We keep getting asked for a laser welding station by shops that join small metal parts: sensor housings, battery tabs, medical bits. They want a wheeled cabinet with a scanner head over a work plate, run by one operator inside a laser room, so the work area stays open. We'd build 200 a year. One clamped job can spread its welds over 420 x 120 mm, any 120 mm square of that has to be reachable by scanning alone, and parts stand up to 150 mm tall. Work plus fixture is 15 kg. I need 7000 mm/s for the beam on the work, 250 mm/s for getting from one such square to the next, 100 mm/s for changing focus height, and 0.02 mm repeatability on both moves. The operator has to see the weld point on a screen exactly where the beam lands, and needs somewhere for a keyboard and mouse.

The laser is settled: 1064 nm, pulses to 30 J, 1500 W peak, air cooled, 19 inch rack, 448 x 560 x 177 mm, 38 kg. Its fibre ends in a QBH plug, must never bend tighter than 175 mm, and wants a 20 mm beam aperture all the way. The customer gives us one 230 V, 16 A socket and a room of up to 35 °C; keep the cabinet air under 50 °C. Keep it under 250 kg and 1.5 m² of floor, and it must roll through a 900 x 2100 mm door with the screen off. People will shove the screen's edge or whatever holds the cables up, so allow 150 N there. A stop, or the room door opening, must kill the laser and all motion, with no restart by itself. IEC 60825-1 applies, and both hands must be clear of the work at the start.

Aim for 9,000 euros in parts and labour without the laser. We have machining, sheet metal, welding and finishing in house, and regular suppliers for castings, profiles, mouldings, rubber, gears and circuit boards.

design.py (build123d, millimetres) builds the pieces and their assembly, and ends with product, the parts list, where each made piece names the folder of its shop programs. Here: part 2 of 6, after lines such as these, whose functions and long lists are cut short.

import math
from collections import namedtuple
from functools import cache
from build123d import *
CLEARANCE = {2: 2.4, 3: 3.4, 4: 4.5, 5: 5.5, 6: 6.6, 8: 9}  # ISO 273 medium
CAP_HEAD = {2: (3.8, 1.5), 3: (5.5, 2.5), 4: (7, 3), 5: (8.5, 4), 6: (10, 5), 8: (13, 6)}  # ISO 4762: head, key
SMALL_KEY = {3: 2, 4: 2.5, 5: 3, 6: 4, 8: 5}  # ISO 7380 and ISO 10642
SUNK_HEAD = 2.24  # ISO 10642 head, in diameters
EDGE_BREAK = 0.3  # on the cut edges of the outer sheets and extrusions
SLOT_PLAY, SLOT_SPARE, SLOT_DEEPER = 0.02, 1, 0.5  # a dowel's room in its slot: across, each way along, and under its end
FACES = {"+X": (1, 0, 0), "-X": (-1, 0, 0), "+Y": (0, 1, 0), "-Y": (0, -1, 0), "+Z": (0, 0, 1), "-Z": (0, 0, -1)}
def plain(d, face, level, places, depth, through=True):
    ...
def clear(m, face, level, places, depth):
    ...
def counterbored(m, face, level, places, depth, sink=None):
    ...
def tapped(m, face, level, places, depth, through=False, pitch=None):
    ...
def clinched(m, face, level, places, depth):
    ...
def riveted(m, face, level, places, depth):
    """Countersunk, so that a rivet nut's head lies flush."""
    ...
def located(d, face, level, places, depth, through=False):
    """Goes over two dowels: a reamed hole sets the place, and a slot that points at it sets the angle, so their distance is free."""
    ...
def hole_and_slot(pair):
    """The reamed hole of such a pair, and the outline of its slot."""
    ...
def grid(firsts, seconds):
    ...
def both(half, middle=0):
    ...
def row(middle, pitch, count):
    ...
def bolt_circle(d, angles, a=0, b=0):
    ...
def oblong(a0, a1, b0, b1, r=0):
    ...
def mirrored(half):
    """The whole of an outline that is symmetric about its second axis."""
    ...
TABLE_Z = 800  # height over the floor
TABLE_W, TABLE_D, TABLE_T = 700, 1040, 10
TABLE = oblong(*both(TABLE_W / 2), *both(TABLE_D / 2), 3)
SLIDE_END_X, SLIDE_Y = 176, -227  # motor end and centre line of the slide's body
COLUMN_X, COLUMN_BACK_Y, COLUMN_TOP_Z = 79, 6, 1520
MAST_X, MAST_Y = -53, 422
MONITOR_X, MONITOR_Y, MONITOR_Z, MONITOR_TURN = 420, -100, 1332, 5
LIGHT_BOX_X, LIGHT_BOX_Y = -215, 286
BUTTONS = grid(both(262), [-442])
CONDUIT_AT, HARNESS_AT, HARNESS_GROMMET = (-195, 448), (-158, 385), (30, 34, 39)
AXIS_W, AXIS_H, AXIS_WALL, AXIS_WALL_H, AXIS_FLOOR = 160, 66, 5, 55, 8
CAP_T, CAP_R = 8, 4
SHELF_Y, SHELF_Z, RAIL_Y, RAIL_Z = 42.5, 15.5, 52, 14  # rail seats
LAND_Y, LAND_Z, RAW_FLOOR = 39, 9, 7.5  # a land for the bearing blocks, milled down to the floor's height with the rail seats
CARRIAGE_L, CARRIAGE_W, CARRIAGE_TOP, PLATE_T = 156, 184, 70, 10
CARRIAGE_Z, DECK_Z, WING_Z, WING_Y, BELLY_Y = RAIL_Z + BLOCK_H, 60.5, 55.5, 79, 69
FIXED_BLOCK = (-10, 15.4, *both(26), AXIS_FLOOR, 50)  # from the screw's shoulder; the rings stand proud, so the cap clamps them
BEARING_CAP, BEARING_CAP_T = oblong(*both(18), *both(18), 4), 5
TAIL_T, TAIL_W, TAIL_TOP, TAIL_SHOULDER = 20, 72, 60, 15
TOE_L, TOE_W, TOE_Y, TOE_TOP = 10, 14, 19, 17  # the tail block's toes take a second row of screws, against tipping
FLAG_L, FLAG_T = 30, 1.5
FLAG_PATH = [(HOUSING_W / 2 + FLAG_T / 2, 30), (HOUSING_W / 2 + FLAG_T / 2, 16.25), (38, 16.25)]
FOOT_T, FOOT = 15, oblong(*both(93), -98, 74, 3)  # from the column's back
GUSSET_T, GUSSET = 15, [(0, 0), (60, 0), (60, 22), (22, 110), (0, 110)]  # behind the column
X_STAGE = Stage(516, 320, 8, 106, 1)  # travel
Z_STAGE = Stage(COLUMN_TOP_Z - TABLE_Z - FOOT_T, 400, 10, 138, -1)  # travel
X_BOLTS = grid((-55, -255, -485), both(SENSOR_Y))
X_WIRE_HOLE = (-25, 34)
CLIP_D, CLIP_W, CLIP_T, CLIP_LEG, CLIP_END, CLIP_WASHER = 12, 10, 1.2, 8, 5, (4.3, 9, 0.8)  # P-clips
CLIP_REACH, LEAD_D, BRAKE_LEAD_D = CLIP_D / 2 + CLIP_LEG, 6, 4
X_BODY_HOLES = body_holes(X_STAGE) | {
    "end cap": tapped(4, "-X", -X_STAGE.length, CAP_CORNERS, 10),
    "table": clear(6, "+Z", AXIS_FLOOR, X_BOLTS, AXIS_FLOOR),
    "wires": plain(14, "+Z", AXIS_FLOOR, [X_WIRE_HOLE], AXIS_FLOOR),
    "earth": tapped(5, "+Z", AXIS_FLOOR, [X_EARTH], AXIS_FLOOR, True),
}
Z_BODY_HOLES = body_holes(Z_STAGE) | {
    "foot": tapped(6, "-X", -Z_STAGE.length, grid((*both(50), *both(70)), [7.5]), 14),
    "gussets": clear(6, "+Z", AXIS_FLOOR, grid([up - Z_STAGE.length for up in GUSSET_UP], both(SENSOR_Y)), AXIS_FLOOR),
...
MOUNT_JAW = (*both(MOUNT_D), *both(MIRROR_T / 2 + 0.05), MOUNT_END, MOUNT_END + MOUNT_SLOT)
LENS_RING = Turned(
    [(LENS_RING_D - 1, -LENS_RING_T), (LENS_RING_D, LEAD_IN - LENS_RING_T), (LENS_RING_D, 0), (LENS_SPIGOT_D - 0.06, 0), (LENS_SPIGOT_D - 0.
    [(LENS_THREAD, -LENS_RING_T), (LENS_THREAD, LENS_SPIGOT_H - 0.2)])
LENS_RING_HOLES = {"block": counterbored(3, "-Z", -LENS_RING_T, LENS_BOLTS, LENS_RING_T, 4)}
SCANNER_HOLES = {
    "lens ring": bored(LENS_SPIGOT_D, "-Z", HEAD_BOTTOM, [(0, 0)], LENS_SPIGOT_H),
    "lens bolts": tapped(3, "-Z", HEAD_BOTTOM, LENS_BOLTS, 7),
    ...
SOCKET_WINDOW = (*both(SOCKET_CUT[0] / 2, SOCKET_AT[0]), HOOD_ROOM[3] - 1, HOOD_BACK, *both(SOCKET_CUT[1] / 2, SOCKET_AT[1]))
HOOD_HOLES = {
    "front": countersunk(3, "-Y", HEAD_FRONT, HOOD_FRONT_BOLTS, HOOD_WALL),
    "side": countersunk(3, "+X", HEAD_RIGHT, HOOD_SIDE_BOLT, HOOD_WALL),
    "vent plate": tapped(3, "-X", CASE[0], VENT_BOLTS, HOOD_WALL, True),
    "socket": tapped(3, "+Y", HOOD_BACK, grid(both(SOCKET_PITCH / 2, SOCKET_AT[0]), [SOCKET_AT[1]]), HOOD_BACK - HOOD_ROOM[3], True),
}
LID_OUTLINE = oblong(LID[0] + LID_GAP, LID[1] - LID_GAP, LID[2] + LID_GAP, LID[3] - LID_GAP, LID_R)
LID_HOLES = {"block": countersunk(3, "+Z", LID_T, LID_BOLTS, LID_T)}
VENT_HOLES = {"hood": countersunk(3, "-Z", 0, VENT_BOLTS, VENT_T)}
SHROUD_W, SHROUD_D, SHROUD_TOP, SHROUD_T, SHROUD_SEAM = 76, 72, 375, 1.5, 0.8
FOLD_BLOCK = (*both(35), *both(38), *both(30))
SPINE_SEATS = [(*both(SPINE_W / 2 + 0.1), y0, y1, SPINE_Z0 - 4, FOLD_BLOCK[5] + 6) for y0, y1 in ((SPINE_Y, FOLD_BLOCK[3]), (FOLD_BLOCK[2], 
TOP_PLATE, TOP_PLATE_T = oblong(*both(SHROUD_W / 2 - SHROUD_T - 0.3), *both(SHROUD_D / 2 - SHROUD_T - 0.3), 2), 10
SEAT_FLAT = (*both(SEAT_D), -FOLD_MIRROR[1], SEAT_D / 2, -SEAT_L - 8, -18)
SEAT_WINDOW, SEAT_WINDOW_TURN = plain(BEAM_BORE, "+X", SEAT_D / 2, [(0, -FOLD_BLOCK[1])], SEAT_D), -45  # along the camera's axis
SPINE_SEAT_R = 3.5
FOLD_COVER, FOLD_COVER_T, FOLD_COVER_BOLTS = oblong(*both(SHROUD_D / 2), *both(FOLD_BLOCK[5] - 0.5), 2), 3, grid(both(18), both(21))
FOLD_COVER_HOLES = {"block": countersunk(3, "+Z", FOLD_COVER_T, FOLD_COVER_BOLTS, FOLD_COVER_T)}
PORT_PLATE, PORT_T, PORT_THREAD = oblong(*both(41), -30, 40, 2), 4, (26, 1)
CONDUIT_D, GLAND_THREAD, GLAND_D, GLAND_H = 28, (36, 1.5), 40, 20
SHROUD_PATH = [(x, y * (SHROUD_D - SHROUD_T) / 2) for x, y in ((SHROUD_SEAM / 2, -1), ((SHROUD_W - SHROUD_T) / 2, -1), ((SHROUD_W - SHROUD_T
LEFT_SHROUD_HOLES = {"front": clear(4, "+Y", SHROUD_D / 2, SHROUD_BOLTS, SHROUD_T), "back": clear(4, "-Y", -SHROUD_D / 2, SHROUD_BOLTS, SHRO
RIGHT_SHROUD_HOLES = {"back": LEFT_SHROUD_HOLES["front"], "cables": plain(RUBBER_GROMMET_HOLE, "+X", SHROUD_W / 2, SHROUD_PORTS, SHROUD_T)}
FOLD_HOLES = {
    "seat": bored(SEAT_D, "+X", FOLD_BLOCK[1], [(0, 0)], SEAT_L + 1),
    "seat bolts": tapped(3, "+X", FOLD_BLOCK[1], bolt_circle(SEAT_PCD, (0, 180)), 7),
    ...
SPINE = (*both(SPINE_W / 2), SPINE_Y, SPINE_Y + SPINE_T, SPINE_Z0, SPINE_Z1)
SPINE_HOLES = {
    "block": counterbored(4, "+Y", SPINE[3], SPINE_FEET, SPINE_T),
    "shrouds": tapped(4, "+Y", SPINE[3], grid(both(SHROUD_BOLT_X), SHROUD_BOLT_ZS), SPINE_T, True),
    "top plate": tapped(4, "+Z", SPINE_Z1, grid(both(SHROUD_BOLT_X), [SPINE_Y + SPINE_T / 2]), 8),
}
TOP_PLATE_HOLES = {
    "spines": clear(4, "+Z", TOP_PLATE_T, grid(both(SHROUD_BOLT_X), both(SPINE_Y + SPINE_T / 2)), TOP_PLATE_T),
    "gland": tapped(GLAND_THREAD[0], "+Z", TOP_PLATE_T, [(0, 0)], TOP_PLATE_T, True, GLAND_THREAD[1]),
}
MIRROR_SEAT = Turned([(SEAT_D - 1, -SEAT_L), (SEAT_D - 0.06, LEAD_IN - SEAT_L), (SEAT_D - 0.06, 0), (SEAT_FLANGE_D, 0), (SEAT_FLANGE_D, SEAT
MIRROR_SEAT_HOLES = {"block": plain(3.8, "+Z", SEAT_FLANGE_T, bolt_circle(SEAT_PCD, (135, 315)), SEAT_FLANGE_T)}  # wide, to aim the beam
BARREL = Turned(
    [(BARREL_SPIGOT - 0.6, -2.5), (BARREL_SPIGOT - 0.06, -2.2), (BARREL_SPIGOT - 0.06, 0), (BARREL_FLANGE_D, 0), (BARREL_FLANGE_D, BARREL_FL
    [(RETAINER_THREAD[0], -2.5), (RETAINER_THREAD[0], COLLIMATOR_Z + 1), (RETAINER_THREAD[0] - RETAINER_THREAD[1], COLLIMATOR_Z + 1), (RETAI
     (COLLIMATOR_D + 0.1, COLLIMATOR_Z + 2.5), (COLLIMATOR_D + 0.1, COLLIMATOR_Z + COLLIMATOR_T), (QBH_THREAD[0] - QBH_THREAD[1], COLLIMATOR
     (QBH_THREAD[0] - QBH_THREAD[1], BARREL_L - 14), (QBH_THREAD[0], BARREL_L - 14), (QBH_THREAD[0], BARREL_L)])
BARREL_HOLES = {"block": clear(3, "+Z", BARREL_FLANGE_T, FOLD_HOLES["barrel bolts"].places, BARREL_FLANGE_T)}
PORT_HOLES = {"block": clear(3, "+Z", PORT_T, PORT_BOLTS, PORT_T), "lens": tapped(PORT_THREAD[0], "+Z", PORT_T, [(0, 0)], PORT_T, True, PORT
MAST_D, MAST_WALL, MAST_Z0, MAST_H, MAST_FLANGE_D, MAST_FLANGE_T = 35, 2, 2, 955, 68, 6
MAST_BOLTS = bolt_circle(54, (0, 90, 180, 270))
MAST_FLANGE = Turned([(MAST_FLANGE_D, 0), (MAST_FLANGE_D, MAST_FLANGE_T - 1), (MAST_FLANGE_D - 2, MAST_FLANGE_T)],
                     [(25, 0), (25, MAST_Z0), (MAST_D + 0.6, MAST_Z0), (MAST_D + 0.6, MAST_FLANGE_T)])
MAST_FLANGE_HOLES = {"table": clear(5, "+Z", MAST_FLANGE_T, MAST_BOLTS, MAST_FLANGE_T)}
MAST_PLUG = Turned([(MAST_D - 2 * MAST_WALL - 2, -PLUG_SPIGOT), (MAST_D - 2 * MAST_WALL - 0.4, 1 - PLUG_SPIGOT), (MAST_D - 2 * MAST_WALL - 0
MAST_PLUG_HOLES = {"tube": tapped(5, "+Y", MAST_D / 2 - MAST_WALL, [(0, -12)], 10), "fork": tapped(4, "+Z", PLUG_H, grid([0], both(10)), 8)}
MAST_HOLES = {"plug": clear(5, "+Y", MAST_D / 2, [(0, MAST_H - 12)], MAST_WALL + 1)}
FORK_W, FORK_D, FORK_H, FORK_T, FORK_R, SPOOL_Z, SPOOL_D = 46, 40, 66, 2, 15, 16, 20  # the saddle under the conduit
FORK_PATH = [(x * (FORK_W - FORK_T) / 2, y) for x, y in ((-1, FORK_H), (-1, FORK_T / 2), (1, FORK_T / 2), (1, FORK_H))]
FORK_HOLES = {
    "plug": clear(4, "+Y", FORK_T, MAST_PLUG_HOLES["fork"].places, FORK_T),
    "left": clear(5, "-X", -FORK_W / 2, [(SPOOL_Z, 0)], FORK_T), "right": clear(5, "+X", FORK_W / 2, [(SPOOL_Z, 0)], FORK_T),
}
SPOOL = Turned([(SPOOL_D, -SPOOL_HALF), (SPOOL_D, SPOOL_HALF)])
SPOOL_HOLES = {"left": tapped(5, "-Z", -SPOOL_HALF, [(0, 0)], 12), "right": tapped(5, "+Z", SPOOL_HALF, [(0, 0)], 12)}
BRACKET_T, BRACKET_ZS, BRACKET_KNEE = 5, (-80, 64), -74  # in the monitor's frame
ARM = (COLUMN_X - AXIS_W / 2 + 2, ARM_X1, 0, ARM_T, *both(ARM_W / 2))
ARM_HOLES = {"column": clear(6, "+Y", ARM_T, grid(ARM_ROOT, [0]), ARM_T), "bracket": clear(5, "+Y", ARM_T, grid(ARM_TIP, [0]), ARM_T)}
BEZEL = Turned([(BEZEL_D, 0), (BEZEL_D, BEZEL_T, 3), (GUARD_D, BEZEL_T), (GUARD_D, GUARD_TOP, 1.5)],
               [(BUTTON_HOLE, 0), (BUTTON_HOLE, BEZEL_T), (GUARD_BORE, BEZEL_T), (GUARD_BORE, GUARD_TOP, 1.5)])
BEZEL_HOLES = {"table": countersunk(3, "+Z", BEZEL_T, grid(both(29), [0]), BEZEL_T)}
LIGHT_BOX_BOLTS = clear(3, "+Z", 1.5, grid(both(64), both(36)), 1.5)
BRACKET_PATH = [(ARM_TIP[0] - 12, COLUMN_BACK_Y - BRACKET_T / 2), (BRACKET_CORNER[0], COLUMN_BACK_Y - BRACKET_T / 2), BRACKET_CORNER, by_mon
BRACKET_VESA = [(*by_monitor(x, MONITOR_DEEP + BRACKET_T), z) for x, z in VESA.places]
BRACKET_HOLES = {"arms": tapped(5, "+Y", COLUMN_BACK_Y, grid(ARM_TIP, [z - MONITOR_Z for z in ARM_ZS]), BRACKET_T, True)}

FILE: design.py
EMERGENCY_STOP_RISE = 39  # head's top above the panel, without a key
EMERGENCY_STOP_TRAVEL = 5  # travel to the latch
EMERGENCY_STOP_KEY_D = 0  # lock barrel in the head, 0 for twist release
EMERGENCY_STOP_PANEL = 2  # panel thickness that it is drawn for
EMERGENCY_STOP_MAX_PANEL = 5  # thickest panel
EMERGENCY_STOP_NUT = 29  # fixing ring diameter
EMERGENCY_STOP_NUT_H = 6  # fixing ring height
EMERGENCY_STOP_DEEP = 47  # depth behind the panel's front, without solder tabs
EMERGENCY_STOP_BLOCK_W = 10  # width of one contact block
EMERGENCY_STOP_BLOCK_L = 38  # length of the contact blocks
EMERGENCY_STOP_BLOCKS = 2  # contact blocks side by side
EMERGENCY_STOP_SCREW = 5.5  # head of a terminal screw, turned from behind (0: solder tabs)
EMERGENCY_STOP_TERM_W = 0  # solder tab's width (0: screw terminals)
EMERGENCY_STOP_TERM_T = 0  # solder tab's thickness
EMERGENCY_STOP_TERM_L = 0  # solder tab's length

KEY_SELECTOR_SWITCH_BEZEL = 30  # bezel diameter
KEY_SELECTOR_SWITCH_RIM = 9  # bezel height above the panel
KEY_SELECTOR_SWITCH_FACE = 19  # diameter of the turning part in the bezel
KEY_SELECTOR_SWITCH_TALL = 42  # highest point above the panel
KEY_SELECTOR_SWITCH_DRAWN = 45
KEY_SELECTOR_SWITCH_PANEL = 2  # panel thickness that the nut is drawn for
KEY_SELECTOR_SWITCH_BLOCKS = 1  # contact blocks, side by side
KEY_SELECTOR_SWITCH_DEPTH = 45  # depth behind the panel's front, without wires

SIGNAL_LAMP_D = 22  # body's thread
SIGNAL_LAMP_HEAD = 29  # collar diameter
SIGNAL_LAMP_FRONT = 12  # height in front of the panel
SIGNAL_LAMP_DEPTH = 42  # depth behind the panel's front face
SIGNAL_LAMP_SEAL = 28  # outside diameter of the rubber ring under the collar, 1 mm thick
SIGNAL_LAMP_NUT = 29  # nut diameter
SIGNAL_LAMP_NUTH = 5  # nut thickness
SIGNAL_LAMP_PANEL = 2  # panel thickness that the nut is drawn for
SIGNAL_LAMP_SCREW = 6.5  # terminal screw's head

INDUSTRIAL_PUSH_BUTTON_BEZEL = 29.5  # bezel diameter
INDUSTRIAL_PUSH_BUTTON_BEZEL_H = 11  # bezel height
INDUSTRIAL_PUSH_BUTTON_THREAD = 22  # barrel thread, major diameter
INDUSTRIAL_PUSH_BUTTON_BUTTON = 22.5  # button diameter
INDUSTRIAL_PUSH_BUTTON_RAISE = 0  # button's top above the bezel
INDUSTRIAL_PUSH_BUTTON_TRAVEL = 4  # button travel
INDUSTRIAL_PUSH_BUTTON_PANEL = 2  # panel thickness for which the nut is drawn
INDUSTRIAL_PUSH_BUTTON_BLOCKS = [-10]  # x of each contact block's middle
INDUSTRIAL_PUSH_BUTTON_BLOCK_L = 40  # contact block length, along y
INDUSTRIAL_PUSH_BUTTON_DEPTH = 52  # depth behind the panel's front

ROTARY_CAM_SWITCH_A = 48  # front plate, square
ROTARY_CAM_SWITCH_PLATE = 5  # front plate thickness
ROTARY_CAM_SWITCH_E = 36  # fixing holes apart, both ways
ROTARY_CAM_SWITCH_SCREW = 4  # fixing screw
ROTARY_CAM_SWITCH_SCREW_L = 12  # fixing screw's length, for panels up to 3 mm
ROTARY_CAM_SWITCH_CENTRE = 10  # panel hole for the shaft
ROTARY_CAM_SWITCH_PANEL = 2  # panel thickness that it is drawn for
ROTARY_CAM_SWITCH_B = 43  # switch body, square
ROTARY_CAM_SWITCH_BASE = 18  # depth of the indexing part behind the panel
ROTARY_CAM_SWITCH_STAGE = 9.6  # depth of one contact stage
ROTARY_CAM_SWITCH_STAGES = 1  # stages, two contacts each
ROTARY_CAM_SWITCH_GRIP = 34  # knob's grip length
ROTARY_CAM_SWITCH_KNOB_D = 29  # knob's disc
ROTARY_CAM_SWITCH_KNOB_H = 20  # knob height above the plate
ROTARY_CAM_SWITCH_ANGLES = [0, 60]  # knob angles of the positions, clockwise from the top

CIRCULAR_GX_RING = 5  # pins on the circle
CIRCULAR_GX_MID = 1  # pins in the middle, 0 or 1
CIRCULAR_GX_PC = 5.4  # pins' circle
CIRCULAR_GX_PIND = 0.9  # pin diameter
CIRCULAR_GX_THREAD = 12  # thread, pitch 1 mm
CIRCULAR_GX_FRONT = 9.5  # from the panel's back to the front end
CIRCULAR_GX_FLANGE = 15  # flange diameter
CIRCULAR_GX_FT = 2  # flange thickness
CIRCULAR_GX_REAR = 12  # diameter behind the flange
CIRCULAR_GX_BACK = 6.5  # from the panel's back to the insert's end
CIRCULAR_GX_CUP = 3.5  # length of the solder cups
CIRCULAR_GX_L = 19.5  # length overall
CIRCULAR_GX_INSIDE = 9.6  # bore for the plug
CIRCULAR_GX_NUT = 14  # nut across flats
CIRCULAR_GX_NUTT = 2  # nut thickness

CABLE_GLAND_D = 20  # entry thread, major diameter
CABLE_GLAND_TL = 9  # length of the entry thread, from the hexagon
CABLE_GLAND_RING = 1  # sealing ring under the hexagon, squeezed
CABLE_GLAND_S = 25  # spanner size of body and dome nut
CABLE_GLAND_H = 27  # height above the panel, tightened
CABLE_GLAND_HEX = 6.5  # top of the body's hexagon above the panel
CABLE_GLAND_NECK = 21.2  # neck inside the dome nut
CABLE_GLAND_SEAL = 17.2  # outside of the seal
CABLE_GLAND_CMAX = 13  # thickest cable
CABLE_GLAND_NS = 26  # spanner size of the locknut
CABLE_GLAND_NT = 6  # thickness of the locknut
CABLE_GLAND_PANEL = 2  # panel between sealing ring and locknut, as drawn

FAN_S = 120  # side of the square frame
FAN_T = 38  # depth of the frame
FAN_P = 105  # pitch of the four screw holes
FAN_HOLE = 4.3  # screw hole
FAN_FL = 5  # thickness of each of the two flanges
FAN_BORE = 115.6  # air duct's inner diameter
FAN_HUB = 54  # rotor hub's diameter
FAN_BLADES = 5  # blades
FAN_ARMS = 4  # struts that hold the motor
FAN_ARM = 4.5  # depth of the struts
FAN_WIRE = 1.6  # lead's outer diameter

DIN_DEVICE_W = 6.2  # width along the rail
DIN_DEVICE_H = 90  # height across it
DIN_DEVICE_D = 76  # depth from the rail's face
DIN_DEVICE_NOSE = 60  # height of the front
DIN_DEVICE_SH = 50  # depth of the shoulders
DIN_DEVICE_FOOT = 5.5  # depth behind the rail's face
DIN_DEVICE_LIPS = 32  # opening between the foot's lips
DIN_DEVICE_GROOVE = (35.2, 1.2)  # takes the rail's flanges
DIN_DEVICE_ENTRY = 8  # wire entry, high and deep

# ---------------------------------------------------------------- cabinet
TUBE, TUBE_R, SIDE_RAIL_WALL, BAR_WALL, BAR_L, SKIN = 50, 5, 3, 2, 594, 1.5
FRAME_X, FRAME_Y, MIDDLE_BAR_Y = (BAR_L + TUBE) / 2, 492, -110  # middles of the tubes
FRAME_TOP = TABLE_Z - TABLE_T
FRAME_BOTTOM = FRAME_TOP - BAR_L - 2 * TUBE
FRAME_ZS = (FRAME_BOTTOM + TUBE / 2, FRAME_TOP - TUBE / 2)
SIDE_X, END_Y = FRAME_X + TUBE / 2, FRAME_Y + TUBE / 2
TABLE_BOLT_YS = row(0, 490, 3)
CASTER_PAD_W, CASTER_PAD_T, CASTER_W, CASTER_PLATE_T = 96, 10, 73, 5
CASTERS = grid(both(SIDE_X - 55), both(END_Y - 55))
CASTER_H = FRAME_BOTTOM - CASTER_PAD_T
CASTER_WHEEL, CASTER_AXLE, CASTER_FOOT_Y = (50, 26), (31, 30), -18
CASTER_PAD_HOLES = {"caster": tapped(6, "+Z", CASTER_PAD_T, grid(both(29), both(29)), CASTER_PAD_T, True)}
CASTER_BOLTS = clear(6, "-Z", CASTER_H - CASTER_PLATE_T, CASTER_PAD_HOLES["caster"].places, CASTER_PLATE_T)
FLOOR, FLOOR_T, FLOOR_Z = oblong(*both(290), *both(500), 3), 3, FRAME_BOTTOM + TUBE
LASER, LASER_Y, LASER_EAR = (448, 560, 177), -160, 20  # 19 inch, four units high
LASER_BOLTS = clear(6, "+Z", 3, grid(both(235), both(240)), 3)
FIBRE_OUTLET, LASER_EARTH = (CONDUIT_AT[0], 55), tapped(5, "+Y", LASER[1] / 2, [(120, 75)], 8)
# The laser slides in over the front door's sill on two rails, up to the head of a screw in the far end of each.
LASER_Z, LASER_RAIL_L, LASER_RAIL_T = 162, 670, 2
LASER_RAIL_XS = (205, LASER[0] / 2 + LASER_EAR + 3.5)  # its leg and its guide
LASER_RAIL_PATH = [(LASER_RAIL_XS[0], FLOOR_Z + FLOOR_T), *grid(LASER_RAIL_XS, [LASER_Z - LASER_RAIL_T / 2]), (LASER_RAIL_XS[1], LASER_Z + 12)]
LASER_STOPS = [(x, math.copysign((LASER[1] + CAP_HEAD[6][0]) / 2, y)) for x, y in LASER_BOLTS.places]
LASER_RAIL_HOLES = {"laser": clinched(6, "+Y", LASER_Z, [p for p in LASER_BOLTS.places + LASER_STOPS if p[0] > 0], LASER_RAIL_T)}
# Skins and doors: x to the right as seen from outside, y the height over the floor.
SILL_Z, DOOR_T, DOOR_LAP, LOCK_INSET, LOCK_DROP = 160, 2, 10, 100, 36
COAT_ROOM = 0.5  # for the laser's scatter and the powder, wherever a fitting meets a skin or a door
SIDE_DOOR_X, SIDE_OPENING, FRONT_OPENING = -65, (590, 562), (540, 380)  # the front door
RIGHT_DOOR_X = 170  # a second side door, before the electrics
LOCK_D, LOCK_FLATS, LOCK_L, LOCK_CAM = 19, 16, 16, 45  # 19 mm cam lock
CATCH, CATCH_REBATE, CATCH_GAP = (*both(20), -11, 14, -8, 0), SKIN + 1, 1
FLARE_L, FLARE_ANGLE = 7, 30  # opens the hook to 6.5, so that it finds the sill
VENT_SLOT, VENT_PITCH = (100, 6), 14
ARM_HOLE_PATTERN = grid((-120, -68), (743, 778))  # spare holes in the left skin
DRAWER_FRONT, DRAWER_GAP = (*both(270), 670, 770), 1.5
DRAWER, DRAWER_Z, DRAWER_TRAVEL = (500, 330, 50), 680, 210
DRAWER_PULL, PULL_R = (*both(55), 694, 718), 10
RUNNER_L, RUNNER_H, RUNNER_T, RUNNER_Y = 300, 35, 12.7, -355  # 35 mm ball-bearing slide
DRAWER_Y, RUNNER_Z, HANGER_X = DRAWER[1] / 2 - END_Y, DRAWER_Z + DRAWER[2] / 2, DRAWER[0] / 2 + RUNNER_T
RUNNER_BOLTS = clear(4, "+Z", 1.5, grid(both(110), [0]), 1.5)
RUNNER_TAPS = tapped(4, "+Z", RUNNER_T, grid(both(80), [0]), 6)
HANGER_T, HANGER_YS = 2, (-505, -97)
HANGER_PATH = [(HANGER_T / 2, DRAWER_Z), (HANGER_T / 2, FRAME_TOP - TUBE - HANGER_T / 2), (26, FRAME_TOP - TUBE - HANGER_T / 2)]
HANGER_HALF, HANGER_Y = (HANGER_YS[1] - HANGER_YS[0]) / 2, sum(HANGER_YS) / 2
HANGER_HOLES = {"runner": clinched(4, "-X", 0, [(RUNNER_Z, side * (RUNNER_Y - HANGER_Y + x)) for side in (-1, 1) for x, _ in RUNNER_BOLTS.places], HANGER_T)}
DRAWER_BOLTS = [(RUNNER_Y - DRAWER_Y + x, DRAWER[2] / 2) for x, _ in RUNNER_TAPS.places]
DRAWER_HOLES = {"left": clear(4, "+X", SKIN - DRAWER[0] / 2, DRAWER_BOLTS, SKIN), "right": clear(4, "-X", DRAWER[0] / 2 - SKIN, DRAWER_BOLTS, SKIN)}
KEYBOARD, KEYBOARD_Y = (360, 135, 18), -50
LEDGE_L, LEDGE_H, LEDGE_LIP = 340, 38, 10  # two ledges lift the keys to just under the frame, and hold the keyboard between their lips
LEDGE_XS = (30, 45, KEYBOARD[1] / 2 + 2.5)  # foot, web and lip, from the keyboard's middle
LEDGE_PATH = [*grid(LEDGE_XS[:2], [SKIN / 2]), *grid(LEDGE_XS[1:], [LEDGE_H - SKIN / 2]), (LEDGE_XS[2], LEDGE_H + LEDGE_LIP)]
SHELF, SHELF_T, SHELF_AT = (90, 228, 16), 2.5, (-362, 762)  # mouse shelf: its middle along y, its top
SHELF_WELDS = plain(8, "+Z", SKIN, grid(row(SHELF_AT[0], 60, 4), [SHELF_AT[1] - 3]), SKIN)  # the shelf's upper seam reaches the side rail through these
# The control station stands out under the table's edge, left of the drawer, with the emission lamp on its top.
STATION, STATION_AT, STATION_WALL, STATION_SEAM = (70, 200, 65), (-311, 688), 2, 45
STATION_YS, LAMP_Z, STATION_SCREWS = (30, -70, -20), 26, grid(both(28), both(93))  # stop, key and reset
STATION_STUDS, STUD_BOSS = grid([-18], both(60)), (12, 4)
BUSH_AT, BUSH_D, BUSH_BORE, BUSH_L = (24, -45), 16, 13, 6  # takes its leads through the skin, beside the post
MAIN_SWITCH_AT, MAINS_AT, INTERLOCK_AT = (-225, 620), (-200, 200), (-120, 200)
SWITCH_D, KEY_NOTCH = 22, (3.4, 13.1)  # IEC 60947-5-1
MAIN_TAPS = tapped(ROTARY_CAM_SWITCH_SCREW, "+Z", -ROTARY_CAM_SWITCH_PANEL, grid(*[both(ROTARY_CAM_SWITCH_E / 2)] * 2), 12)
FAN_ZS = (620, 300)  # one pair blows at the controls, the other at the laser
FANS, FAN_BOLTS = [(x, z) for z in FAN_ZS for x in both(100)], grid(both(FAN_P / 2), both(FAN_P / 2))
AIR_FILTER, HOLDER_T, HOLDER_WALL, HOLDER_COLLAR = (122, 20), 3, 2, 3  # before each fan
REAR_SKIN_HOLES = {
    "air": plain(FAN_BORE, "+Z", SKIN, FANS, SKIN),
    "fans": clear(4, "+Z", SKIN, [(x + a, y + b) for x, y in FANS for a, b in FAN_BOLTS], SKIN),
    "switch": plain(ROTARY_CAM_SWITCH_CENTRE, "+Z", SKIN, [MAIN_SWITCH_AT], SKIN),
    "switch screws": clear(4, "+Z", SKIN, [(MAIN_SWITCH_AT[0] + x, MAIN_SWITCH_AT[1] + y) for x, y in MAIN_TAPS.places], SKIN),
    "gland": plain(CABLE_GLAND_D + COAT_ROOM, "+Z", SKIN, [MAINS_AT], SKIN),
    "interlock": plain(CIRCULAR_GX_THREAD + COAT_ROOM, "+Z", SKIN, [INTERLOCK_AT], SKIN),
}
# Clips grip every mains lead where it passes the table: the harness and the light's lead under it, the slide motor's leads on top.
HARNESS_D, HARNESS_CLIP_XS, LIGHT_LEAD_D = 3 * LEAD_D, (-40, 70), 5
LIGHT_CLIP_AT, SLIDE_CLIP_AT = (-70, 335), (238, -75)
TABLE_HOLES = {
    "harness clips": tapped(4, "-Z", -TABLE_T, grid(HARNESS_CLIP_XS, [HARNESS_AT[1] - HARNESS_D / 2 - CLIP_LEG]), 6.5),
    "light clip": tapped(4, "-Z", -TABLE_T, [(LIGHT_CLIP_AT[0], LIGHT_CLIP_AT[1] - LIGHT_LEAD_D / 2 - CLIP_LEG)], 6.5),
    "slide clip": tapped(4, "+Z", 0, [(SLIDE_CLIP_AT[0] + CLIP_REACH, SLIDE_CLIP_AT[1])], 6.5),
    "frame": counterbored(8, "+Z", 0, grid(both(FRAME_X), TABLE_BOLT_YS), TABLE_T, 5),
    "slide": tapped(6, "+Z", 0, [(SLIDE_END_X + x, SLIDE_Y + y) for x, y in X_BOLTS], TABLE_T, True),
    "foot": tapped(8, "+Z", 0, [(COLUMN_X + x, COLUMN_BACK_Y + y) for x, y in FOOT_HOLES["table"].places], TABLE_T, True),
    "dowels": located(6, "+Z", 0, [(COLUMN_X + x, COLUMN_BACK_Y + y) for x, y in FOOT_HOLES["dowels"].places], TABLE_T, True),
    "mast": tapped(5, "+Z", 0, [(MAST_X + x, MAST_Y + y) for x, y in MAST_BOLTS], TABLE_T, True),
    "bezels": tapped(3, "+Z", 0, [(x + a, y + b) for x, y in BUTTONS for a, b in BEZEL_HOLES["table"].places], TABLE_T, True),
    "light box": tapped(3, "+Z", 0, [(LIGHT_BOX_X + x, LIGHT_BOX_Y + y) for x, y in LIGHT_BOX_BOLTS.places], TABLE_T, True),
    "sensor wires": plain(14, "+Z", 0, [(SLIDE_END_X + X_WIRE_HOLE[0], SLIDE_Y + X_WIRE_HOLE[1]), *[(COLUMN_X + x, COLUMN_BACK_Y + y) for x, y in FOOT_HOLES["wires"].places]], TABLE_T),
    "earth": tapped(5, "+Z", 0, [(COLUMN_X, COLUMN_BACK_Y + 40)], TABLE_T, True),  # under the column's foot
    "buttons": plain(34, "+Z", 0, BUTTONS, TABLE_T),
    "harness": plain(HARNESS_GROMMET[1], "+Z", 0, [HARNESS_AT], TABLE_T),
    "gland": tapped(GLAND_THREAD[0], "+Z", 0, [CONDUIT_AT], TABLE_T, True, GLAND_THREAD[1]),
}

# The mounting plate faces the right door and comes out through it: x toward the rear, y the height, z toward the door. All of it
PANEL_X, PANEL_Y, PANEL_T, PANEL_HALF = 40, 191, 2.5, 272
PANEL_ZS, PANEL_KNEE = (185, 345, 718), -50  # it steps up over the laser
PANEL = [(x, PANEL_ZS[k], 3) for x, k in ((PANEL_KNEE, 0), (PANEL_HALF, 0), (PANEL_HALF, 2), (-PANEL_HALF, 2), (-PANEL_HALF, 1), (PANEL_KNEE, 1))]
POST, POST_R, POST_L = 30, 3, 435  # two square tubes, which hang from the top bars
POST_Z, PANEL_BOLT_XS, PANEL_BOLT_ZS = PANEL_ZS[1] + POST_L / 2, both((FRAME_Y - MIDDLE_BAR_Y - TUBE - POST) / 2), (360, 700)
PANEL_HOLE, PANEL_WASHER = 10, (6.4, 17, 3)  # each screw floats 2 for the welded frame, under a DIN 7349 washer
Unit = namedtuple("Unit", "x y w h deep")
UPPER_ROW, LOWER_ROW = 625, 400
PC, CONTROL = Unit(160, UPPER_ROW, 160, 150, 60), Unit(-165, UPPER_ROW, 140, 150, 50)
X_DRIVE, Z_DRIVE = [Unit(x, UPPER_ROW, 40, 150, 130) for x in (35, -40)]
FILTER, EARTH_BAR = Unit(-10, 260, 60, 100, 45), Unit(160, 215, 160, 12, 12)
SUPPLY_H, SUPPLY_PLATE_T = 30, 4  # each supply comes off with its own plate; its screws may enter 2 mm
SUPPLIES = SUPPLY_24, SUPPLY_15 = [Unit(x, 365, 97, 159, SUPPLY_PLATE_T + SUPPLY_H) for x in (92, 200)]
DIN_RAIL, DIN_T = Unit(-115, LOWER_ROW, 300, 35, 7.5), 1  # EN 60715 top hat
BREAKER, TERMINALS = Unit(0, LOWER_ROW, 36, 85, 75), Unit(-53, LOWER_ROW, 64, 60, 55)
CONTACTORS = CONTACTOR_1, CONTACTOR_2 = [Unit(x, LOWER_ROW, 45, 85, 90) for x in (-110, -157)]
SAFETY_RELAY, BRAKE_RELAY = Unit(-205, LOWER_ROW, 45, 100, 115), Unit(-238, LOWER_ROW, DIN_DEVICE_W, DIN_DEVICE_H, DIN_RAIL.deep + DIN_DEVICE_D)
EAR, EAR_T = 14, 2


def d_shell(w, h, taper, r=0):
    return mirrored([(w / 2 - taper, -h / 2, r), (w / 2, h / 2, r)])


# Each kind of lead has its own connector. A latch is a barb, or a window if it is negative; `screws` is the jack screws' pitch.
Plug = namedtuple("Plug", "nose deep grip latch screws code", defaults=(0, 0, 0))
SENSOR_PLUG = Plug([(-3, -3.5), (-1, -5.5), (3, -5.5), (3, 5.5), (-3, 5.5)], 7, (7.4, 13, 16), 0.4)
USB_PLUG = Plug(d_shell(12, 4.5, 0, 0.5), 9, (16, 8, 28), -0.4)  # USB-A
HDMI_PLUG = Plug(d_shell(13.9, 4.45, 1.7), 9, (20, 10, 28), -0.4)  # HDMI type A
ENCODER_PLUG, LASER_PLUG, SCANNER_PLUG = [  # D-sub 9, 15 and 25, IEC 60807-3
    Plug(d_shell(w, 7.9, 1.4, 2), 6, (pitch + 7, 15, 36), screws=pitch) for w, pitch in ((16.3, 25), (24.7, 33.3), (38.4, SOCKET_PITCH))]
JACK_THREAD, JACK_SCREW_L = (2.84, 0.635), 4  # 4-40 UNC
MOTOR_PITCH, CODE_RIB = 7.62, (2.5, 1.5)  # U, V, W and earth; a rib codes each motor's plug for its own drive
X_MOTOR_PLUG, Z_MOTOR_PLUG = [Plug(d_shell(4 * MOTOR_PITCH, 10, 0), 9, (32, 15, 24), 0.4, code=x) for x in both(MOTOR_PITCH)]
JACKS = {
    **{f"{axis} sensor {k}": (CONTROL, 55 - 8 * k, y, SENSOR_PLUG) for axis, y in (("x", 37), ("z", 53)) for k in range(3)},
    "camera": (PC, -50, 15, USB_PLUG), "monitor": (PC, -20, 40, HDMI_PLUG), "head": (CONTROL, -36, 15, SCANNER_PLUG), "laser": (CONTROL, 30, 10, LASER_PLUG),
    "x power": (X_DRIVE, 0, 10, X_MOTOR_PLUG), "z power": (Z_DRIVE, 0, 10, Z_MOTOR_PLUG),
    "x encoder": (X_DRIVE, 0, 50, ENCODER_PLUG), "z encoder": (Z_DRIVE, 0, 50, ENCODER_PLUG),
}
# Every earth point is masked bare, 14 across, and its toothed washer lies between that face and the lug.
EARTH_AT, EARTH_WAYS, LUG_T, EARTH_WASHER = (45, 205), row(0, 14, 11), 1, (5.3, 10, 0.6)  # DIN 6797 A
STUD_L, STUD_FLANGE, FRAME_STUD_AT, DOOR_STUD_AT = 12, (6.5, 1), (230, 400), (-225, 300)  # ISO 13918 PT
STUD_NUT = (5, 8, 4.7)  # ISO 4032
SUPPLY_TAPS = tapped(3, "-Z", 0, grid(both(38.5), both(58.5)), 2)
DIN_BOLTS = clear(4, "+Z", DIN_T, grid(both(DIN_RAIL.w / 2 - 30), [0]), DIN_T)
EARTH_BAR_BOLTS = clear(4, "+Z", EAR_T, grid(both((EARTH_BAR.w + EAR) / 2), [0]), EAR_T)


def ear_bolts(unit):
    return clear(4, "+Z", EAR_T, grid([0], both((unit.h + EAR) / 2)), EAR_T)


UNIT_BOLTS = {**{unit: ear_bolts(unit) for unit in (PC, CONTROL, X_DRIVE, Z_DRIVE, FILTER, *SUPPLIES)}, DIN_RAIL: DIN_BOLTS, EARTH_BAR: EARTH_BAR_BOLTS}
SUPPLY_PLATE = oblong(*both(SUPPLY_24.w / 2), *both(SUPPLY_24.h / 2 + EAR), 3)
SUPPLY_PLATE_HOLES = {"supply": clear(3, "-Z", 0, SUPPLY_TAPS.places, SUPPLY_PLATE_T), "ears": clear(4, "+Z", SUPPLY_PLATE_T, ear_bolts(SUPPLY_24).places, SUPPLY_PLATE_T)}
PANEL_HOLES = {
    "frame": plain(PANEL_HOLE, "+Z", 0, grid(PANEL_BOLT_XS, PANEL_BOLT_ZS), PANEL_T),
    "units": clinched(4, "+Z", 0, [(unit.x + x, unit.y + y) for unit, bolts in UNIT_BOLTS.items() for x, y in bolts.places], PANEL_T),
    "screw heads": plain(8, "+Z", 0, [(u.x + x, u.y + y) for u in SUPPLIES for x, y in SUPPLY_TAPS.places], PANEL_T),
    "earth": clinched(5, "+Z", 0, [EARTH_AT], PANEL_T),
}
POST_HOLES = {"plate": riveted(6, "+Z", POST / 2, grid([0], [z - POST_Z for z in PANEL_BOLT_ZS]), BAR_WALL)}
SIDE_RAIL_HOLES = {"table": riveted(8, "+Z", TUBE / 2, grid([0], TABLE_BOLT_YS), SIDE_RAIL_WALL)}  # drilled in the welded frame, all six from one template


# ================================================================ features
def segments(points):
    """A closed outline of corners (x, y) or (x, y, radius), as lines (start, end) and arcs (start, end, centre, turn)."""
    corners = []
    for k, p in enumerate(points):
        here, before, after = (complex(*q[:2]) for q in (p, points[k - 1], points[(k + 1) % len(points)]))
        if len(p) < 3 or not p[2]:
            corners.append((here, here))
            continue
        come, go = (here - before) / abs(here - before), (after - here) / abs(after - here)
        angle = math.atan2((go / come).imag, (go / come).real)
        back, turn = p[2] * math.tan(abs(angle) / 2), math.copysign(1, angle)
        corners.append((here - come * back, here + go * back, here - come * back + come * 1j * turn * p[2], turn))
    path = []
    for corner, following in zip(corners, corners[1:] + corners[:1]):
        if len(corner) > 2:
            path.append(corner)
        if abs(following[0] - corner[1]) > 1e-6:
            path.append((corner[1], following[0]))
    return path


def outline(points):
    """The sketch of such an outline."""
    with BuildSketch() as sketch:
        with BuildLine():
            for start, end, *arc in segments(points):
                ends = (start.real, start.imag), (end.real, end.imag)
                if arc:
                    RadiusArc(*ends, -arc[1] * abs(start - arc[0]))
                else:
                    Line(*ends)
        make_face()
    return sketch.sketch


def slab(points, low, high, plane=Plane.XY, mode=Mode.ADD):
    extrude(plane.offset(low) * outline(points), amount=high - low, dir=plane.z_dir, mode=mode)


def block(x0, x1, y0, y1, z0, z1, mode=Mode.ADD):
    with Locations((x0, y0, z0)):
        Box(x1 - x0, y1 - y0, z1 - z0, align=Align.MIN, mode=mode)


def rod(d, low, high, places=((0, 0),), plane=Plane.XY, mode=Mode.ADD):
    with Locations(*[plane.location * Pos(a, b, (low + high) / 2) for a, b in places]):
        Cylinder(d / 2, high - low, mode=mode)


def hexagon(flats, low, high, mode=Mode.ADD):
    slab(bolt_circle(flats / math.cos(math.pi / 6), range(0, 360, 60)), low, high, mode=mode)


def pocket(room, along, r):
    """A milled pocket, with round corners about the cutter's axis."""
    x0, x1, y0, y1, z0, z1 = room
    corners, low, high, plane = {"X": ((y0, y1, z0, z1), x0, x1, Plane.YZ), "Y": ((z0, z1, x0, x1), y0, y1, Plane.ZX), "Z": ((x0, x1, y0, y1), z0, z1, Plane.XY)}[along]
    slab(oblong(*corners, r), low, high, plane, Mode.SUBTRACT)


def spin(profile, mode=Mode.ADD):
    """Revolves a closed profile of (diameter, z) about z."""
    revolve(Plane.XZ * outline([(p[0] / 2, *p[1:]) for p in profile]), Axis.Z, mode=mode)


def turn(piece):
    """The body of a turned piece, solid or with its bore."""
    top = [] if piece.inside else [(0, piece.outside[-1][1])]
    bottom = [] if piece.inside and piece.inside[0][0] else [(0, piece.outside[0][1])]
    spin([*piece.outside, *top, *reversed(piece.inside), *bottom])


def mouths(holes):
    """Where the holes enter the piece."""
    return [{"X": (holes.level, a, b), "Y": (a, holes.level, b), "Z": (a, b, holes.level)}[holes.face[1]] for a, b in holes.places]


def seats(holes, *frames, sink=None):
    """Where the heads of the screws in these holes bear, for each placed copy of the piece."""
    down = holes.head_depth if sink is None else sink
    return [frame * Plane(p, z_dir=FACES[holes.face]).location * Pos(0, 0, -down) for frame in frames or [Pos()] for p in mouths(holes)]


def pilot(holes):
    """Diameter and depth that are drilled before a tap or a reamer."""
    if holes.kind == "tapped":
        return round(holes.d - holes.pitch + 0.001, 1), holes.depth + (0 if holes.through else 2 * holes.pitch)
    return round(holes.d - 0.2, 1), holes.depth + (0 if holes.through else 0.7)


def drill(*patterns):
    """Cuts hole patterns; threads are plain, at their major diameter."""
    for holes in patterns:
        if holes.kind == "located":
            holes, slot = hole_and_slot(holes)
            plane = {"X": Plane.YZ.offset(holes.level), "Y": Plane.XZ.offset(-holes.level), "Z": Plane.XY.offset(holes.level)}[holes.face[1]]
            extrude(plane * outline(slot), amount=holes.depth + SLOT_DEEPER, dir=-Vector(FACES[holes.face]), mode=Mode.SUBTRACT)
        r, head = holes.d / 2, holes.head_d / 2
        if holes.head_depth:
            side = [(head, 0), (head, -holes.head_depth), (r, -holes.head_depth)]
        else:
            side = [(head, 0), (r, r - head)] if head else [(r, 0)]
        side.append((r, -holes.depth))
        if holes.kind in ("tapped", "reamed") and not holes.through:
            d, depth = pilot(holes)
            side += [(d / 2, -holes.depth), (d / 2, -depth)]
        cutter = Solid.revolve((Plane.XZ * outline([(0, 0), *side, (0, side[-1][1])])).face(), 360, Axis.Z)
        add([place * cutter for place in seats(holes, sink=0)], mode=Mode.SUBTRACT)


def fold(path, t, low, high):
    """A bent sheet: `path` is the middle line of its section, and its bends, of one thickness's radius, run along z."""
    points = [complex(*p) for p in path]
    ways = [(b - a) / abs(b - a) for a, b in zip(points, points[1:])]
    sides = {1: [], -1: []}
    for p, come, go in zip(points, ways[:1] + ways, ways + ways[-1:]):
        mitre, bend = (come + go) * 1j / (1 + (go / come).real), (go / come).imag
        for side, corners in sides.items():
            q = p + mitre * side * t / 2
            corners.append((q.real, q.imag, 0 if abs(bend) < 1e-9 else t if bend * side > 0 else 2 * t))
    slab(sides[-1] + sides[1][::-1], low, high)


def break_edges(piece, axis=Axis.Z):
    """Breaks every cut edge on both faces of a flat sheet, or at both ends of an extrusion."""
    chamfer(piece.faces().filter_by(axis).edges(), EDGE_BREAK)


def pan_relief(t):
    return 3 * t


def pan(length, width, height, t):
    """A tray with four flanges and relieved corners."""
    for across, along, plane in ((length, width, Plane.XZ), (width, length, Plane.YZ)):
        half = across / 2
        section = [(half, 0, 2 * t), (half, height), (half - t, height), (half - t, t, t)]
        slab(mirrored(section), *both(along / 2 - pan_relief(t)), plane)


# ================================================================ cabinet
def square_tube(wall, length, holes=(), side=TUBE, r=TUBE_R):
    with BuildPart() as tube:
        with BuildSketch(Plane.XZ):
            RectangleRounded(side, side, r)
            RectangleRounded(side - 2 * wall, side - 2 * wall, r - wall, mode=Mode.SUBTRACT)
        extrude(amount=length / 2, both=True)
        drill(*holes)
    return tube.part


def flat_plate(points, low, high, holes):
    with BuildPart() as plate:
        slab(points, low, high)
        drill(*holes.values())
    return plate.part


def drilled_block(size, holes):
    with BuildPart() as piece:
        block(*size)
        drill(*holes.values())
    return piece.part


def turned_piece(profile, holes=None):
    with BuildPart() as piece:
        turn(profile)
        drill(*(holes or {}).values())
    return piece.part


def folded_piece(path, t, low, high, holes):
    with BuildPart() as piece:
        fold(path, t, low, high)
        drill(*holes.values())
    return piece.part


def make_side_rail():
    return square_tube(SIDE_RAIL_WALL, 2 * END_Y, SIDE_RAIL_HOLES.values())


def make_bottom_rail():
    return square_tube(SIDE_RAIL_WALL, 2 * END_Y)


def make_plate_post():
    return square_tube(BAR_WALL, POST_L, POST_HOLES.values(), POST, POST_R)


def make_frame_bar():
    return square_tube(BAR_WALL, BAR_L)


def make_caster_pad():
    return flat_plate(oblong(*both(CASTER_PAD_W / 2), *both(CASTER_PAD_W / 2), 6), 0, CASTER_PAD_T, CASTER_PAD_HOLES)

def make_floor_plate():
    return flat_plate(FLOOR, 0, FLOOR_T, {})


def make_laser_rail():
    return folded_piece(LASER_RAIL_PATH, LASER_RAIL_T, *both(LASER_RAIL_L / 2), LASER_RAIL_HOLES)


def skin(half):
    slab(oblong(*both(half), FRAME_BOTTOM, FRAME_TOP), 0, SKIN)


def door_opening(middle, opening):
    slab(oblong(*both(opening[0] / 2, middle), SILL_Z, SILL_Z + opening[1], 0.5), 0, SKIN, mode=Mode.SUBTRACT)


def make_front_skin():
    x0, x1, z0, z1 = DRAWER_FRONT
    with BuildPart() as sheet:
        skin(SIDE_X + SKIN)
        door_opening(0, FRONT_OPENING)
        slab(oblong(x0 - DRAWER_GAP, x1 + DRAWER_GAP, z0 - DRAWER_GAP, z1 + DRAWER_GAP, 2), 0, SKIN, mode=Mode.SUBTRACT)
        rod(BUSH_D + 2 * COAT_ROOM, 0, SKIN, [(STATION_AT[0] + BUSH_AT[0], STATION_AT[1] + BUSH_AT[1])], mode=Mode.SUBTRACT)
        break_edges(sheet)
    return sheet.part


def make_rear_skin():
    with BuildPart() as sheet:
        skin(SIDE_X + SKIN)
        drill(*REAR_SKIN_HOLES.values())
        break_edges(sheet)
    return sheet.part


def make_left_skin():
    with BuildPart() as sheet:
        skin(END_Y)
        door_opening(SIDE_DOOR_X, SIDE_OPENING)
        rod(CLEARANCE[6], 0, SKIN, ARM_HOLE_PATTERN, mode=Mode.SUBTRACT)
        break_edges(sheet)
    return sheet.part


def make_right_skin():
    with BuildPart() as sheet:
        skin(END_Y)
        door_opening(RIGHT_DOOR_X, SIDE_OPENING)
        drill(SHELF_WELDS)
        break_edges(sheet)
    return sheet.part


def lock_places(opening):
    return grid(both(opening[0] / 2 - LOCK_INSET), [opening[1] - LOCK_DROP])


def door(opening, vents):
    """A lift-off door, from the middle of its sill."""
    with BuildPart() as sheet:
        slab(oblong(*both(opening[0] / 2 + DOOR_LAP), -DOOR_LAP, opening[1] + DOOR_LAP, 4), 0, DOOR_T)
        with BuildSketch():
            with Locations(*lock_places(opening)):
                Circle((LOCK_D + COAT_ROOM) / 2)
            with Locations(*[(x + dx, y) for x, y in lock_places(opening) for dx in both(LOCK_FLATS + COAT_ROOM / 2)]):
                Rectangle(LOCK_FLATS, 2 * LOCK_D, mode=Mode.SUBTRACT)
            with Locations((0, 100)), GridLocations(VENT_SLOT[0] + 20, VENT_PITCH, *vents):
                SlotOverall(*VENT_SLOT)
        extrude(amount=DOOR_T, mode=Mode.SUBTRACT)
        break_edges(sheet)
    return sheet.part


def make_side_door():
    return door(SIDE_OPENING, (4, 5))


def make_front_door():
    return door(FRONT_OPENING, (3, 9))


def make_door_catch():
    tip, mouth = CATCH[2], CATCH_REBATE + FLARE_L * math.tan(math.radians(FLARE_ANGLE))
    with BuildPart() as catch:
        block(*CATCH)
        slab([(0, 0), (tip, 0), (tip, -mouth), (tip + FLARE_L, -CATCH_REBATE), (0, -CATCH_REBATE)], *CATCH[:2], Plane.YZ, Mode.SUBTRACT)
    return catch.part


def make_drawer():
    with BuildPart() as tray:
        pan(*DRAWER, SKIN)
        drill(*DRAWER_HOLES.values())
        pocket((*DRAWER_PULL[:2], -DRAWER[1] / 2, SKIN - DRAWER[1] / 2, DRAWER_PULL[2] - DRAWER_Z, DRAWER_PULL[3] - DRAWER_Z), "Y", PULL_R)
    return tray.part


def make_drawer_front():
    with BuildPart() as front:
        slab(oblong(*DRAWER_FRONT, 2), 0, SKIN)
        pocket((*DRAWER_PULL, 0, SKIN), "Z", PULL_R)
        break_edges(front)
    return front.part


def make_keyboard_ledge():
    return folded_piece(LEDGE_PATH, SKIN, *both(LEDGE_L / 2), {})


def make_drawer_hanger():
    return folded_piece(HANGER_PATH, HANGER_T, *both(HANGER_HALF), HANGER_HOLES)


def make_mouse_shelf():
    with BuildPart() as shelf:
        pan(*SHELF, SHELF_T)
    return shelf.part


def make_mounting_plate():
    return flat_plate(PANEL, -PANEL_T, 0, PANEL_HOLES)


def make_supply_plate():
    return flat_plate(SUPPLY_PLATE, 0, SUPPLY_PLATE_T, SUPPLY_PLATE_HOLES)


def make_table_top():
    return flat_plate(TABLE, -TABLE_T, 0, TABLE_HOLES)


def make_button_bezel():
    return turned_piece(BEZEL, BEZEL_HOLES)


# ================================================================ linear axes
def axis_body(stage, holes):
    with BuildPart() as body:
        slab(BODY_SECTION, -stage.length, 0, Plane.YZ)
        break_edges(body, Axis.X)
        for seat in RAIL_SEATS:
            block(-stage.length, 0, *seat, RAIL_Z, SHELF_Z, mode=Mode.SUBTRACT)
        block(-stage.length, 0, *both(LAND_Y), AXIS_FLOOR, LAND_Z, mode=Mode.SUBTRACT)
        drill(*holes.values())
    return body.part


def make_slide_body():
    return axis_body(X_STAGE, X_BODY_HOLES)


def make_column_body():
    return axis_body(Z_STAGE, Z_BODY_HOLES)


def axis_cover(stage):
    with BuildPart() as cover:
        slab(COVER_SECTION, COVER_END_GAP - stage.length, 0, Plane.YZ)
        break_edges(cover, Axis.X)
        drill(*cover_holes(stage).values())
    return cover.part


def make_slide_cover():
    return axis_cover(X_STAGE)


def make_column_cover():
    return axis_cover(Z_STAGE)


def axis_cap(holes):
    with BuildPart() as cap:
        slab(CAP, 0, CAP_T, Plane.YZ)
        drill(*holes.values())
    return cap.part


def make_motor_cap():
    return axis_cap(MOTOR_CAP_HOLES)


def make_end_cap():
    return axis_cap(END_CAP_HOLES)


def make_carriage():
    with BuildPart() as carriage:
        block(*PLATE[:4], CARRIAGE_Z, CARRIAGE_TOP)
        for channel in CARRIAGE_ABOVE + CARRIAGE_BELOW:
            block(*PLATE[:2], *channel, mode=Mode.SUBTRACT)
        drill(*CARRIAGE_HOLES.values())
    return carriage.part


def make_nut_housing():
    return drilled_block(NUT_HOUSING, NUT_HOUSING_HOLES)


def make_fixed_block():
    return drilled_block(FIXED_BLOCK, FIXED_BLOCK_HOLES)


def make_bearing_cap():
    return flat_plate(BEARING_CAP, 0, BEARING_CAP_T, BEARING_CAP_HOLES)


def make_bearing_spacer():
    return turned_piece(SPACER)


def make_tail_block():
    with BuildPart() as support:
        block(*TAIL_BLOCK)
        for toe in TOES:
            slab(toe, TAIL_T, TAIL_T + TOE_L, Plane.YZ)
        drill(*TAIL_BLOCK_HOLES.values())
    return support.part


def make_sensor_flag():
    return folded_piece(FLAG_PATH, FLAG_T, *both(FLAG_L / 2), FLAG_HOLES)


def make_fixture_plate():
    return drilled_block(PLATE, FIXTURE_HOLES)


def make_lift_plate():
    return drilled_block(PLATE, LIFT_PLATE_HOLES)


def make_column_foot():
    return flat_plate(FOOT, 0, FOOT_T, FOOT_HOLES)


def make_gusset():
    return flat_plate(GUSSET, *both(GUSSET_T / 2), GUSSET_HOLES)


# ================================================================ head
def make_bracket_web():
    return flat_plate(WEB, *both(WEB_T / 2), WEB_HOLES)


def make_bracket_pad():
    return drilled_block(PAD, PAD_HOLES)


def make_cross_plate():
    with BuildPart() as plate:
        block(*CROSS_PLATE)
        block(*CROSS_STEP, mode=Mode.SUBTRACT)
        pocket((*CROSS_SLOT, *CROSS_PLATE[4:]), "Z", CROSS_SLOT[1])
        drill(*CROSS_PLATE_HOLES.values())
    return plate.part


def make_scanner_block():
    with BuildPart() as scanner:
        block(*CASE, HEAD_BOTTOM, HEAD_SEAM)
        slab(oblong(*PLINTH, HOOD_R), HEAD_SEAM, PLINTH_TOP)
        pocket(CAVITY, "Z", CAVITY_R)
        pocket(BEAM_ROOM, "Z", CAVITY_R)
        pocket(LID_RECESS, "Y", LID_R)
        pocket(SERVICE_WINDOW, "Y", CAVITY_R)
        pocket(LEAD_SLOT, "Y", LEAD_SLOT_R)
        for shaft in (*AIR_SHAFTS, PLINTH_NOTCH):
            pocket(shaft, "X", AIR_SHAFT_R)
        drill(*SCANNER_HOLES.values())
    return scanner.part


def make_scanner_hood():
    with BuildPart() as hood:
        block(*CASE[:3], HOOD_BACK, HEAD_SEAM, HEAD_TOP)
        pocket((*HOOD_ROOM, HEAD_SEAM, HEAD_TOP - HOOD_ROOF), "Z", HOOD_R)
        block(*AIR_NOTCH, mode=Mode.SUBTRACT)
        pocket(SOCKET_WINDOW, "Y", SOCKET_R)
        drill(*HOOD_HOLES.values())
    return hood.part


def make_vent_plate():
    with BuildPart() as plate:
        block(HEAD_FRONT, HOOD_BACK, HEAD_BOTTOM, HEAD_TOP, 0, VENT_T)
        with BuildSketch():
            with Locations(*grid([sum(VENT_Y) / 2], VENT_ZS)):
                SlotOverall(VENT_Y[1] - VENT_Y[0], VENT_W)
        extrude(amount=VENT_T, mode=Mode.SUBTRACT)
        drill(*VENT_HOLES.values())
    return plate.part


def make_service_lid():
    return flat_plate(LID_OUTLINE, 0, LID_T, LID_HOLES)


def make_lens_ring():
    return turned_piece(LENS_RING, LENS_RING_HOLES)


def make_galvo_sleeve():
    with BuildPart() as sleeve:
        turn(SLEEVE)
        pocket(KEYWAY, "X", KEYWAY_R)
        drill(*SLEEVE_HOLES.values())
    return sleeve.part


def make_galvo_bell():
    with BuildPart() as bell:
        turn(BELL)
        pocket(STOP_POCKET, "Z", STOP_POCKET_R)
        block(*PIN_WAY, mode=Mode.SUBTRACT)
        pocket(CLOCK_SLOT, "Z", CLOCK_SLOT_R)
        drill(*BELL_HOLES.values())
    return bell.part


def make_stop_pad():
    half, back = STOP_POCKET[1] - STOP_PAD_PLAY, STOP_POCKET[3] - STOP_PAD_PLAY
    with BuildPart() as pad:
        slab(mirrored([(half, STOP_GAP / 2), (half, back, STOP_POCKET_R)]), 0, STOP_PAD_T)
        rod(BELL_HOLE, 0, STOP_PAD_T, mode=Mode.SUBTRACT)
    return pad.part


def make_stub_shaft():
    with BuildPart() as stub:
        turn(STUB)
        for cut in (CUP_SLOT, STUB_FLAT):
            block(*cut, mode=Mode.SUBTRACT)
        drill(*STUB_HOLES.values())
    return stub.part


def make_mirror_mount():
    with BuildPart() as mount:
        turn(MOUNT)
        block(*MOUNT_JAW, mode=Mode.SUBTRACT)
        drill(*MOUNT_HOLES.values())
    return mount.part


def make_fold_block():
    with BuildPart() as cube:
        block(*FOLD_BLOCK)
        for seat in SPINE_SEATS:
            pocket(seat, "Y", SPINE_SEAT_R)
        drill(*FOLD_HOLES.values())
    return cube.part


def make_mirror_seat():
    with BuildPart() as seat:
        turn(MIRROR_SEAT)
        block(*SEAT_FLAT, mode=Mode.SUBTRACT)
        with Locations(Rot(0, 0, SEAT_WINDOW_TURN)):
            drill(SEAT_WINDOW)
        drill(*MIRROR_SEAT_HOLES.values())
    return seat.part


def make_fold_cover():
    return flat_plate(FOLD_COVER, 0, FOLD_COVER_T, FOLD_COVER_HOLES)


def make_port_plate():
    return flat_plate(PORT_PLATE, 0, PORT_T, PORT_HOLES)


def make_collimator_barrel():
    return turned_piece(BARREL, BARREL_HOLES)


def make_spine():
    return drilled_block(SPINE, SPINE_HOLES)


def make_top_plate():
    return flat_plate(TOP_PLATE, 0, TOP_PLATE_T, TOP_PLATE_HOLES)


def shroud_half(holes):
    with BuildPart() as channel:
        fold(SHROUD_PATH, SHROUD_T, FOLD_BLOCK[5], SHROUD_TOP)
        rim = channel.faces().filter_by(Axis.Z) + channel.faces().group_by(Axis.X)[0]
        chamfer([edge for edge in rim.edges() if not math.isclose(edge.length, SHROUD_T)], EDGE_BREAK)
        drill(*holes.values())
    return channel.part


def make_left_shroud():
    return shroud_half(LEFT_SHROUD_HOLES)


def make_right_shroud():
    return shroud_half(RIGHT_SHROUD_HOLES)


# ================================================================ mast and monitor bracket
def make_mast_tube():
    with BuildPart() as tube:
        rod(MAST_D, MAST_Z0, MAST_H)
        rod(MAST_D - 2 * MAST_WALL, MAST_Z0, MAST_H, mode=Mode.SUBTRACT)
        drill(*MAST_HOLES.values())
    return tube.part


def make_mast_flange():
    return turned_piece(MAST_FLANGE, MAST_FLANGE_HOLES)


def make_mast_plug():
    return turned_piece(MAST_PLUG, MAST_PLUG_HOLES)

def make_mast_fork():
    with BuildPart() as fork:
        fold(FORK_PATH, FORK_T, *both(FORK_D / 2))
        fillet(fork.edges().filter_by(Axis.X).group_by(Axis.Y)[-1], FORK_R)
        drill(*FORK_HOLES.values())
    return fork.part


def make_mast_saddle():
    return turned_piece(SPOOL, SPOOL_HOLES)


def make_monitor_arm():
    return drilled_block(ARM, ARM_HOLES)


def make_monitor_bracket():
    with BuildPart() as bracket:
        fold(BRACKET_PATH, BRACKET_T, *BRACKET_ZS)
        drill(*BRACKET_HOLES.values())
        with Locations(*[Pos(p) * Rot(0, 0, -MONITOR_TURN) * Rot(-90, 0, 0) for p in BRACKET_VESA]):
            Hole(CLEARANCE[4] / 2, BRACKET_T)
    return bracket.part


# ================================================================ bought: fasteners
@cache
def make_cap_screw(m, length):
    head, key = CAP_HEAD[m]
    with BuildPart() as screw:
        spin([(0, -length), (0.8 * m, -length), (m, 0.1 * m - length), (m, 0), (head, 0), (head, 0.9 * m), (head - 0.2 * m, m), (0, m)])
        hexagon(key, 0.45 * m, m, Mode.SUBTRACT)
    return screw.part


@cache
def make_button_screw(m, length):
    head = 1.9 * m if m < 6 else 1.75 * m
    with BuildPart() as screw:
        spin([(0, -length), (0.8 * m, -length), (m, 0.1 * m - length), (m, 0), (head, 0), (head, 0.1 * m), (0.8 * head, 0.38 * m), (0.5 * head, 0.55 * m), (0, 0.55 * m)])
        hexagon(SMALL_KEY[m], 0.15 * m, m, Mode.SUBTRACT)
    return screw.part


@cache
def make_sunk_screw(m, length):
    with BuildPart() as screw:
        spin([(0, -length), (0.8 * m, -length), (m, 0.1 * m - length), (m, (1 - SUNK_HEAD) * m / 2), (SUNK_HEAD * m, 0), (0, 0)])
        hexagon(SMALL_KEY[m], -0.45 * m, 0, Mode.SUBTRACT)
    return screw.part


def make_dog_screw(m, length):
    with BuildPart() as screw:
        spin([(0, -length), (DOG_D - 0.6, -length), (DOG_D, 0.3 - length), (DOG_D, DOG_L - length), (m, DOG_L - length), (m, 0), (0, 0)])
        hexagon(m / 2, -m / 2, 0, Mode.SUBTRACT)
    return screw.part


@cache
def make_dowel(d, length):
    with BuildPart() as pin:
        rod(d, 0, length)
        chamfer(pin.edges().filter_by(GeomType.CIRCLE), d / 10)
    return pin.part
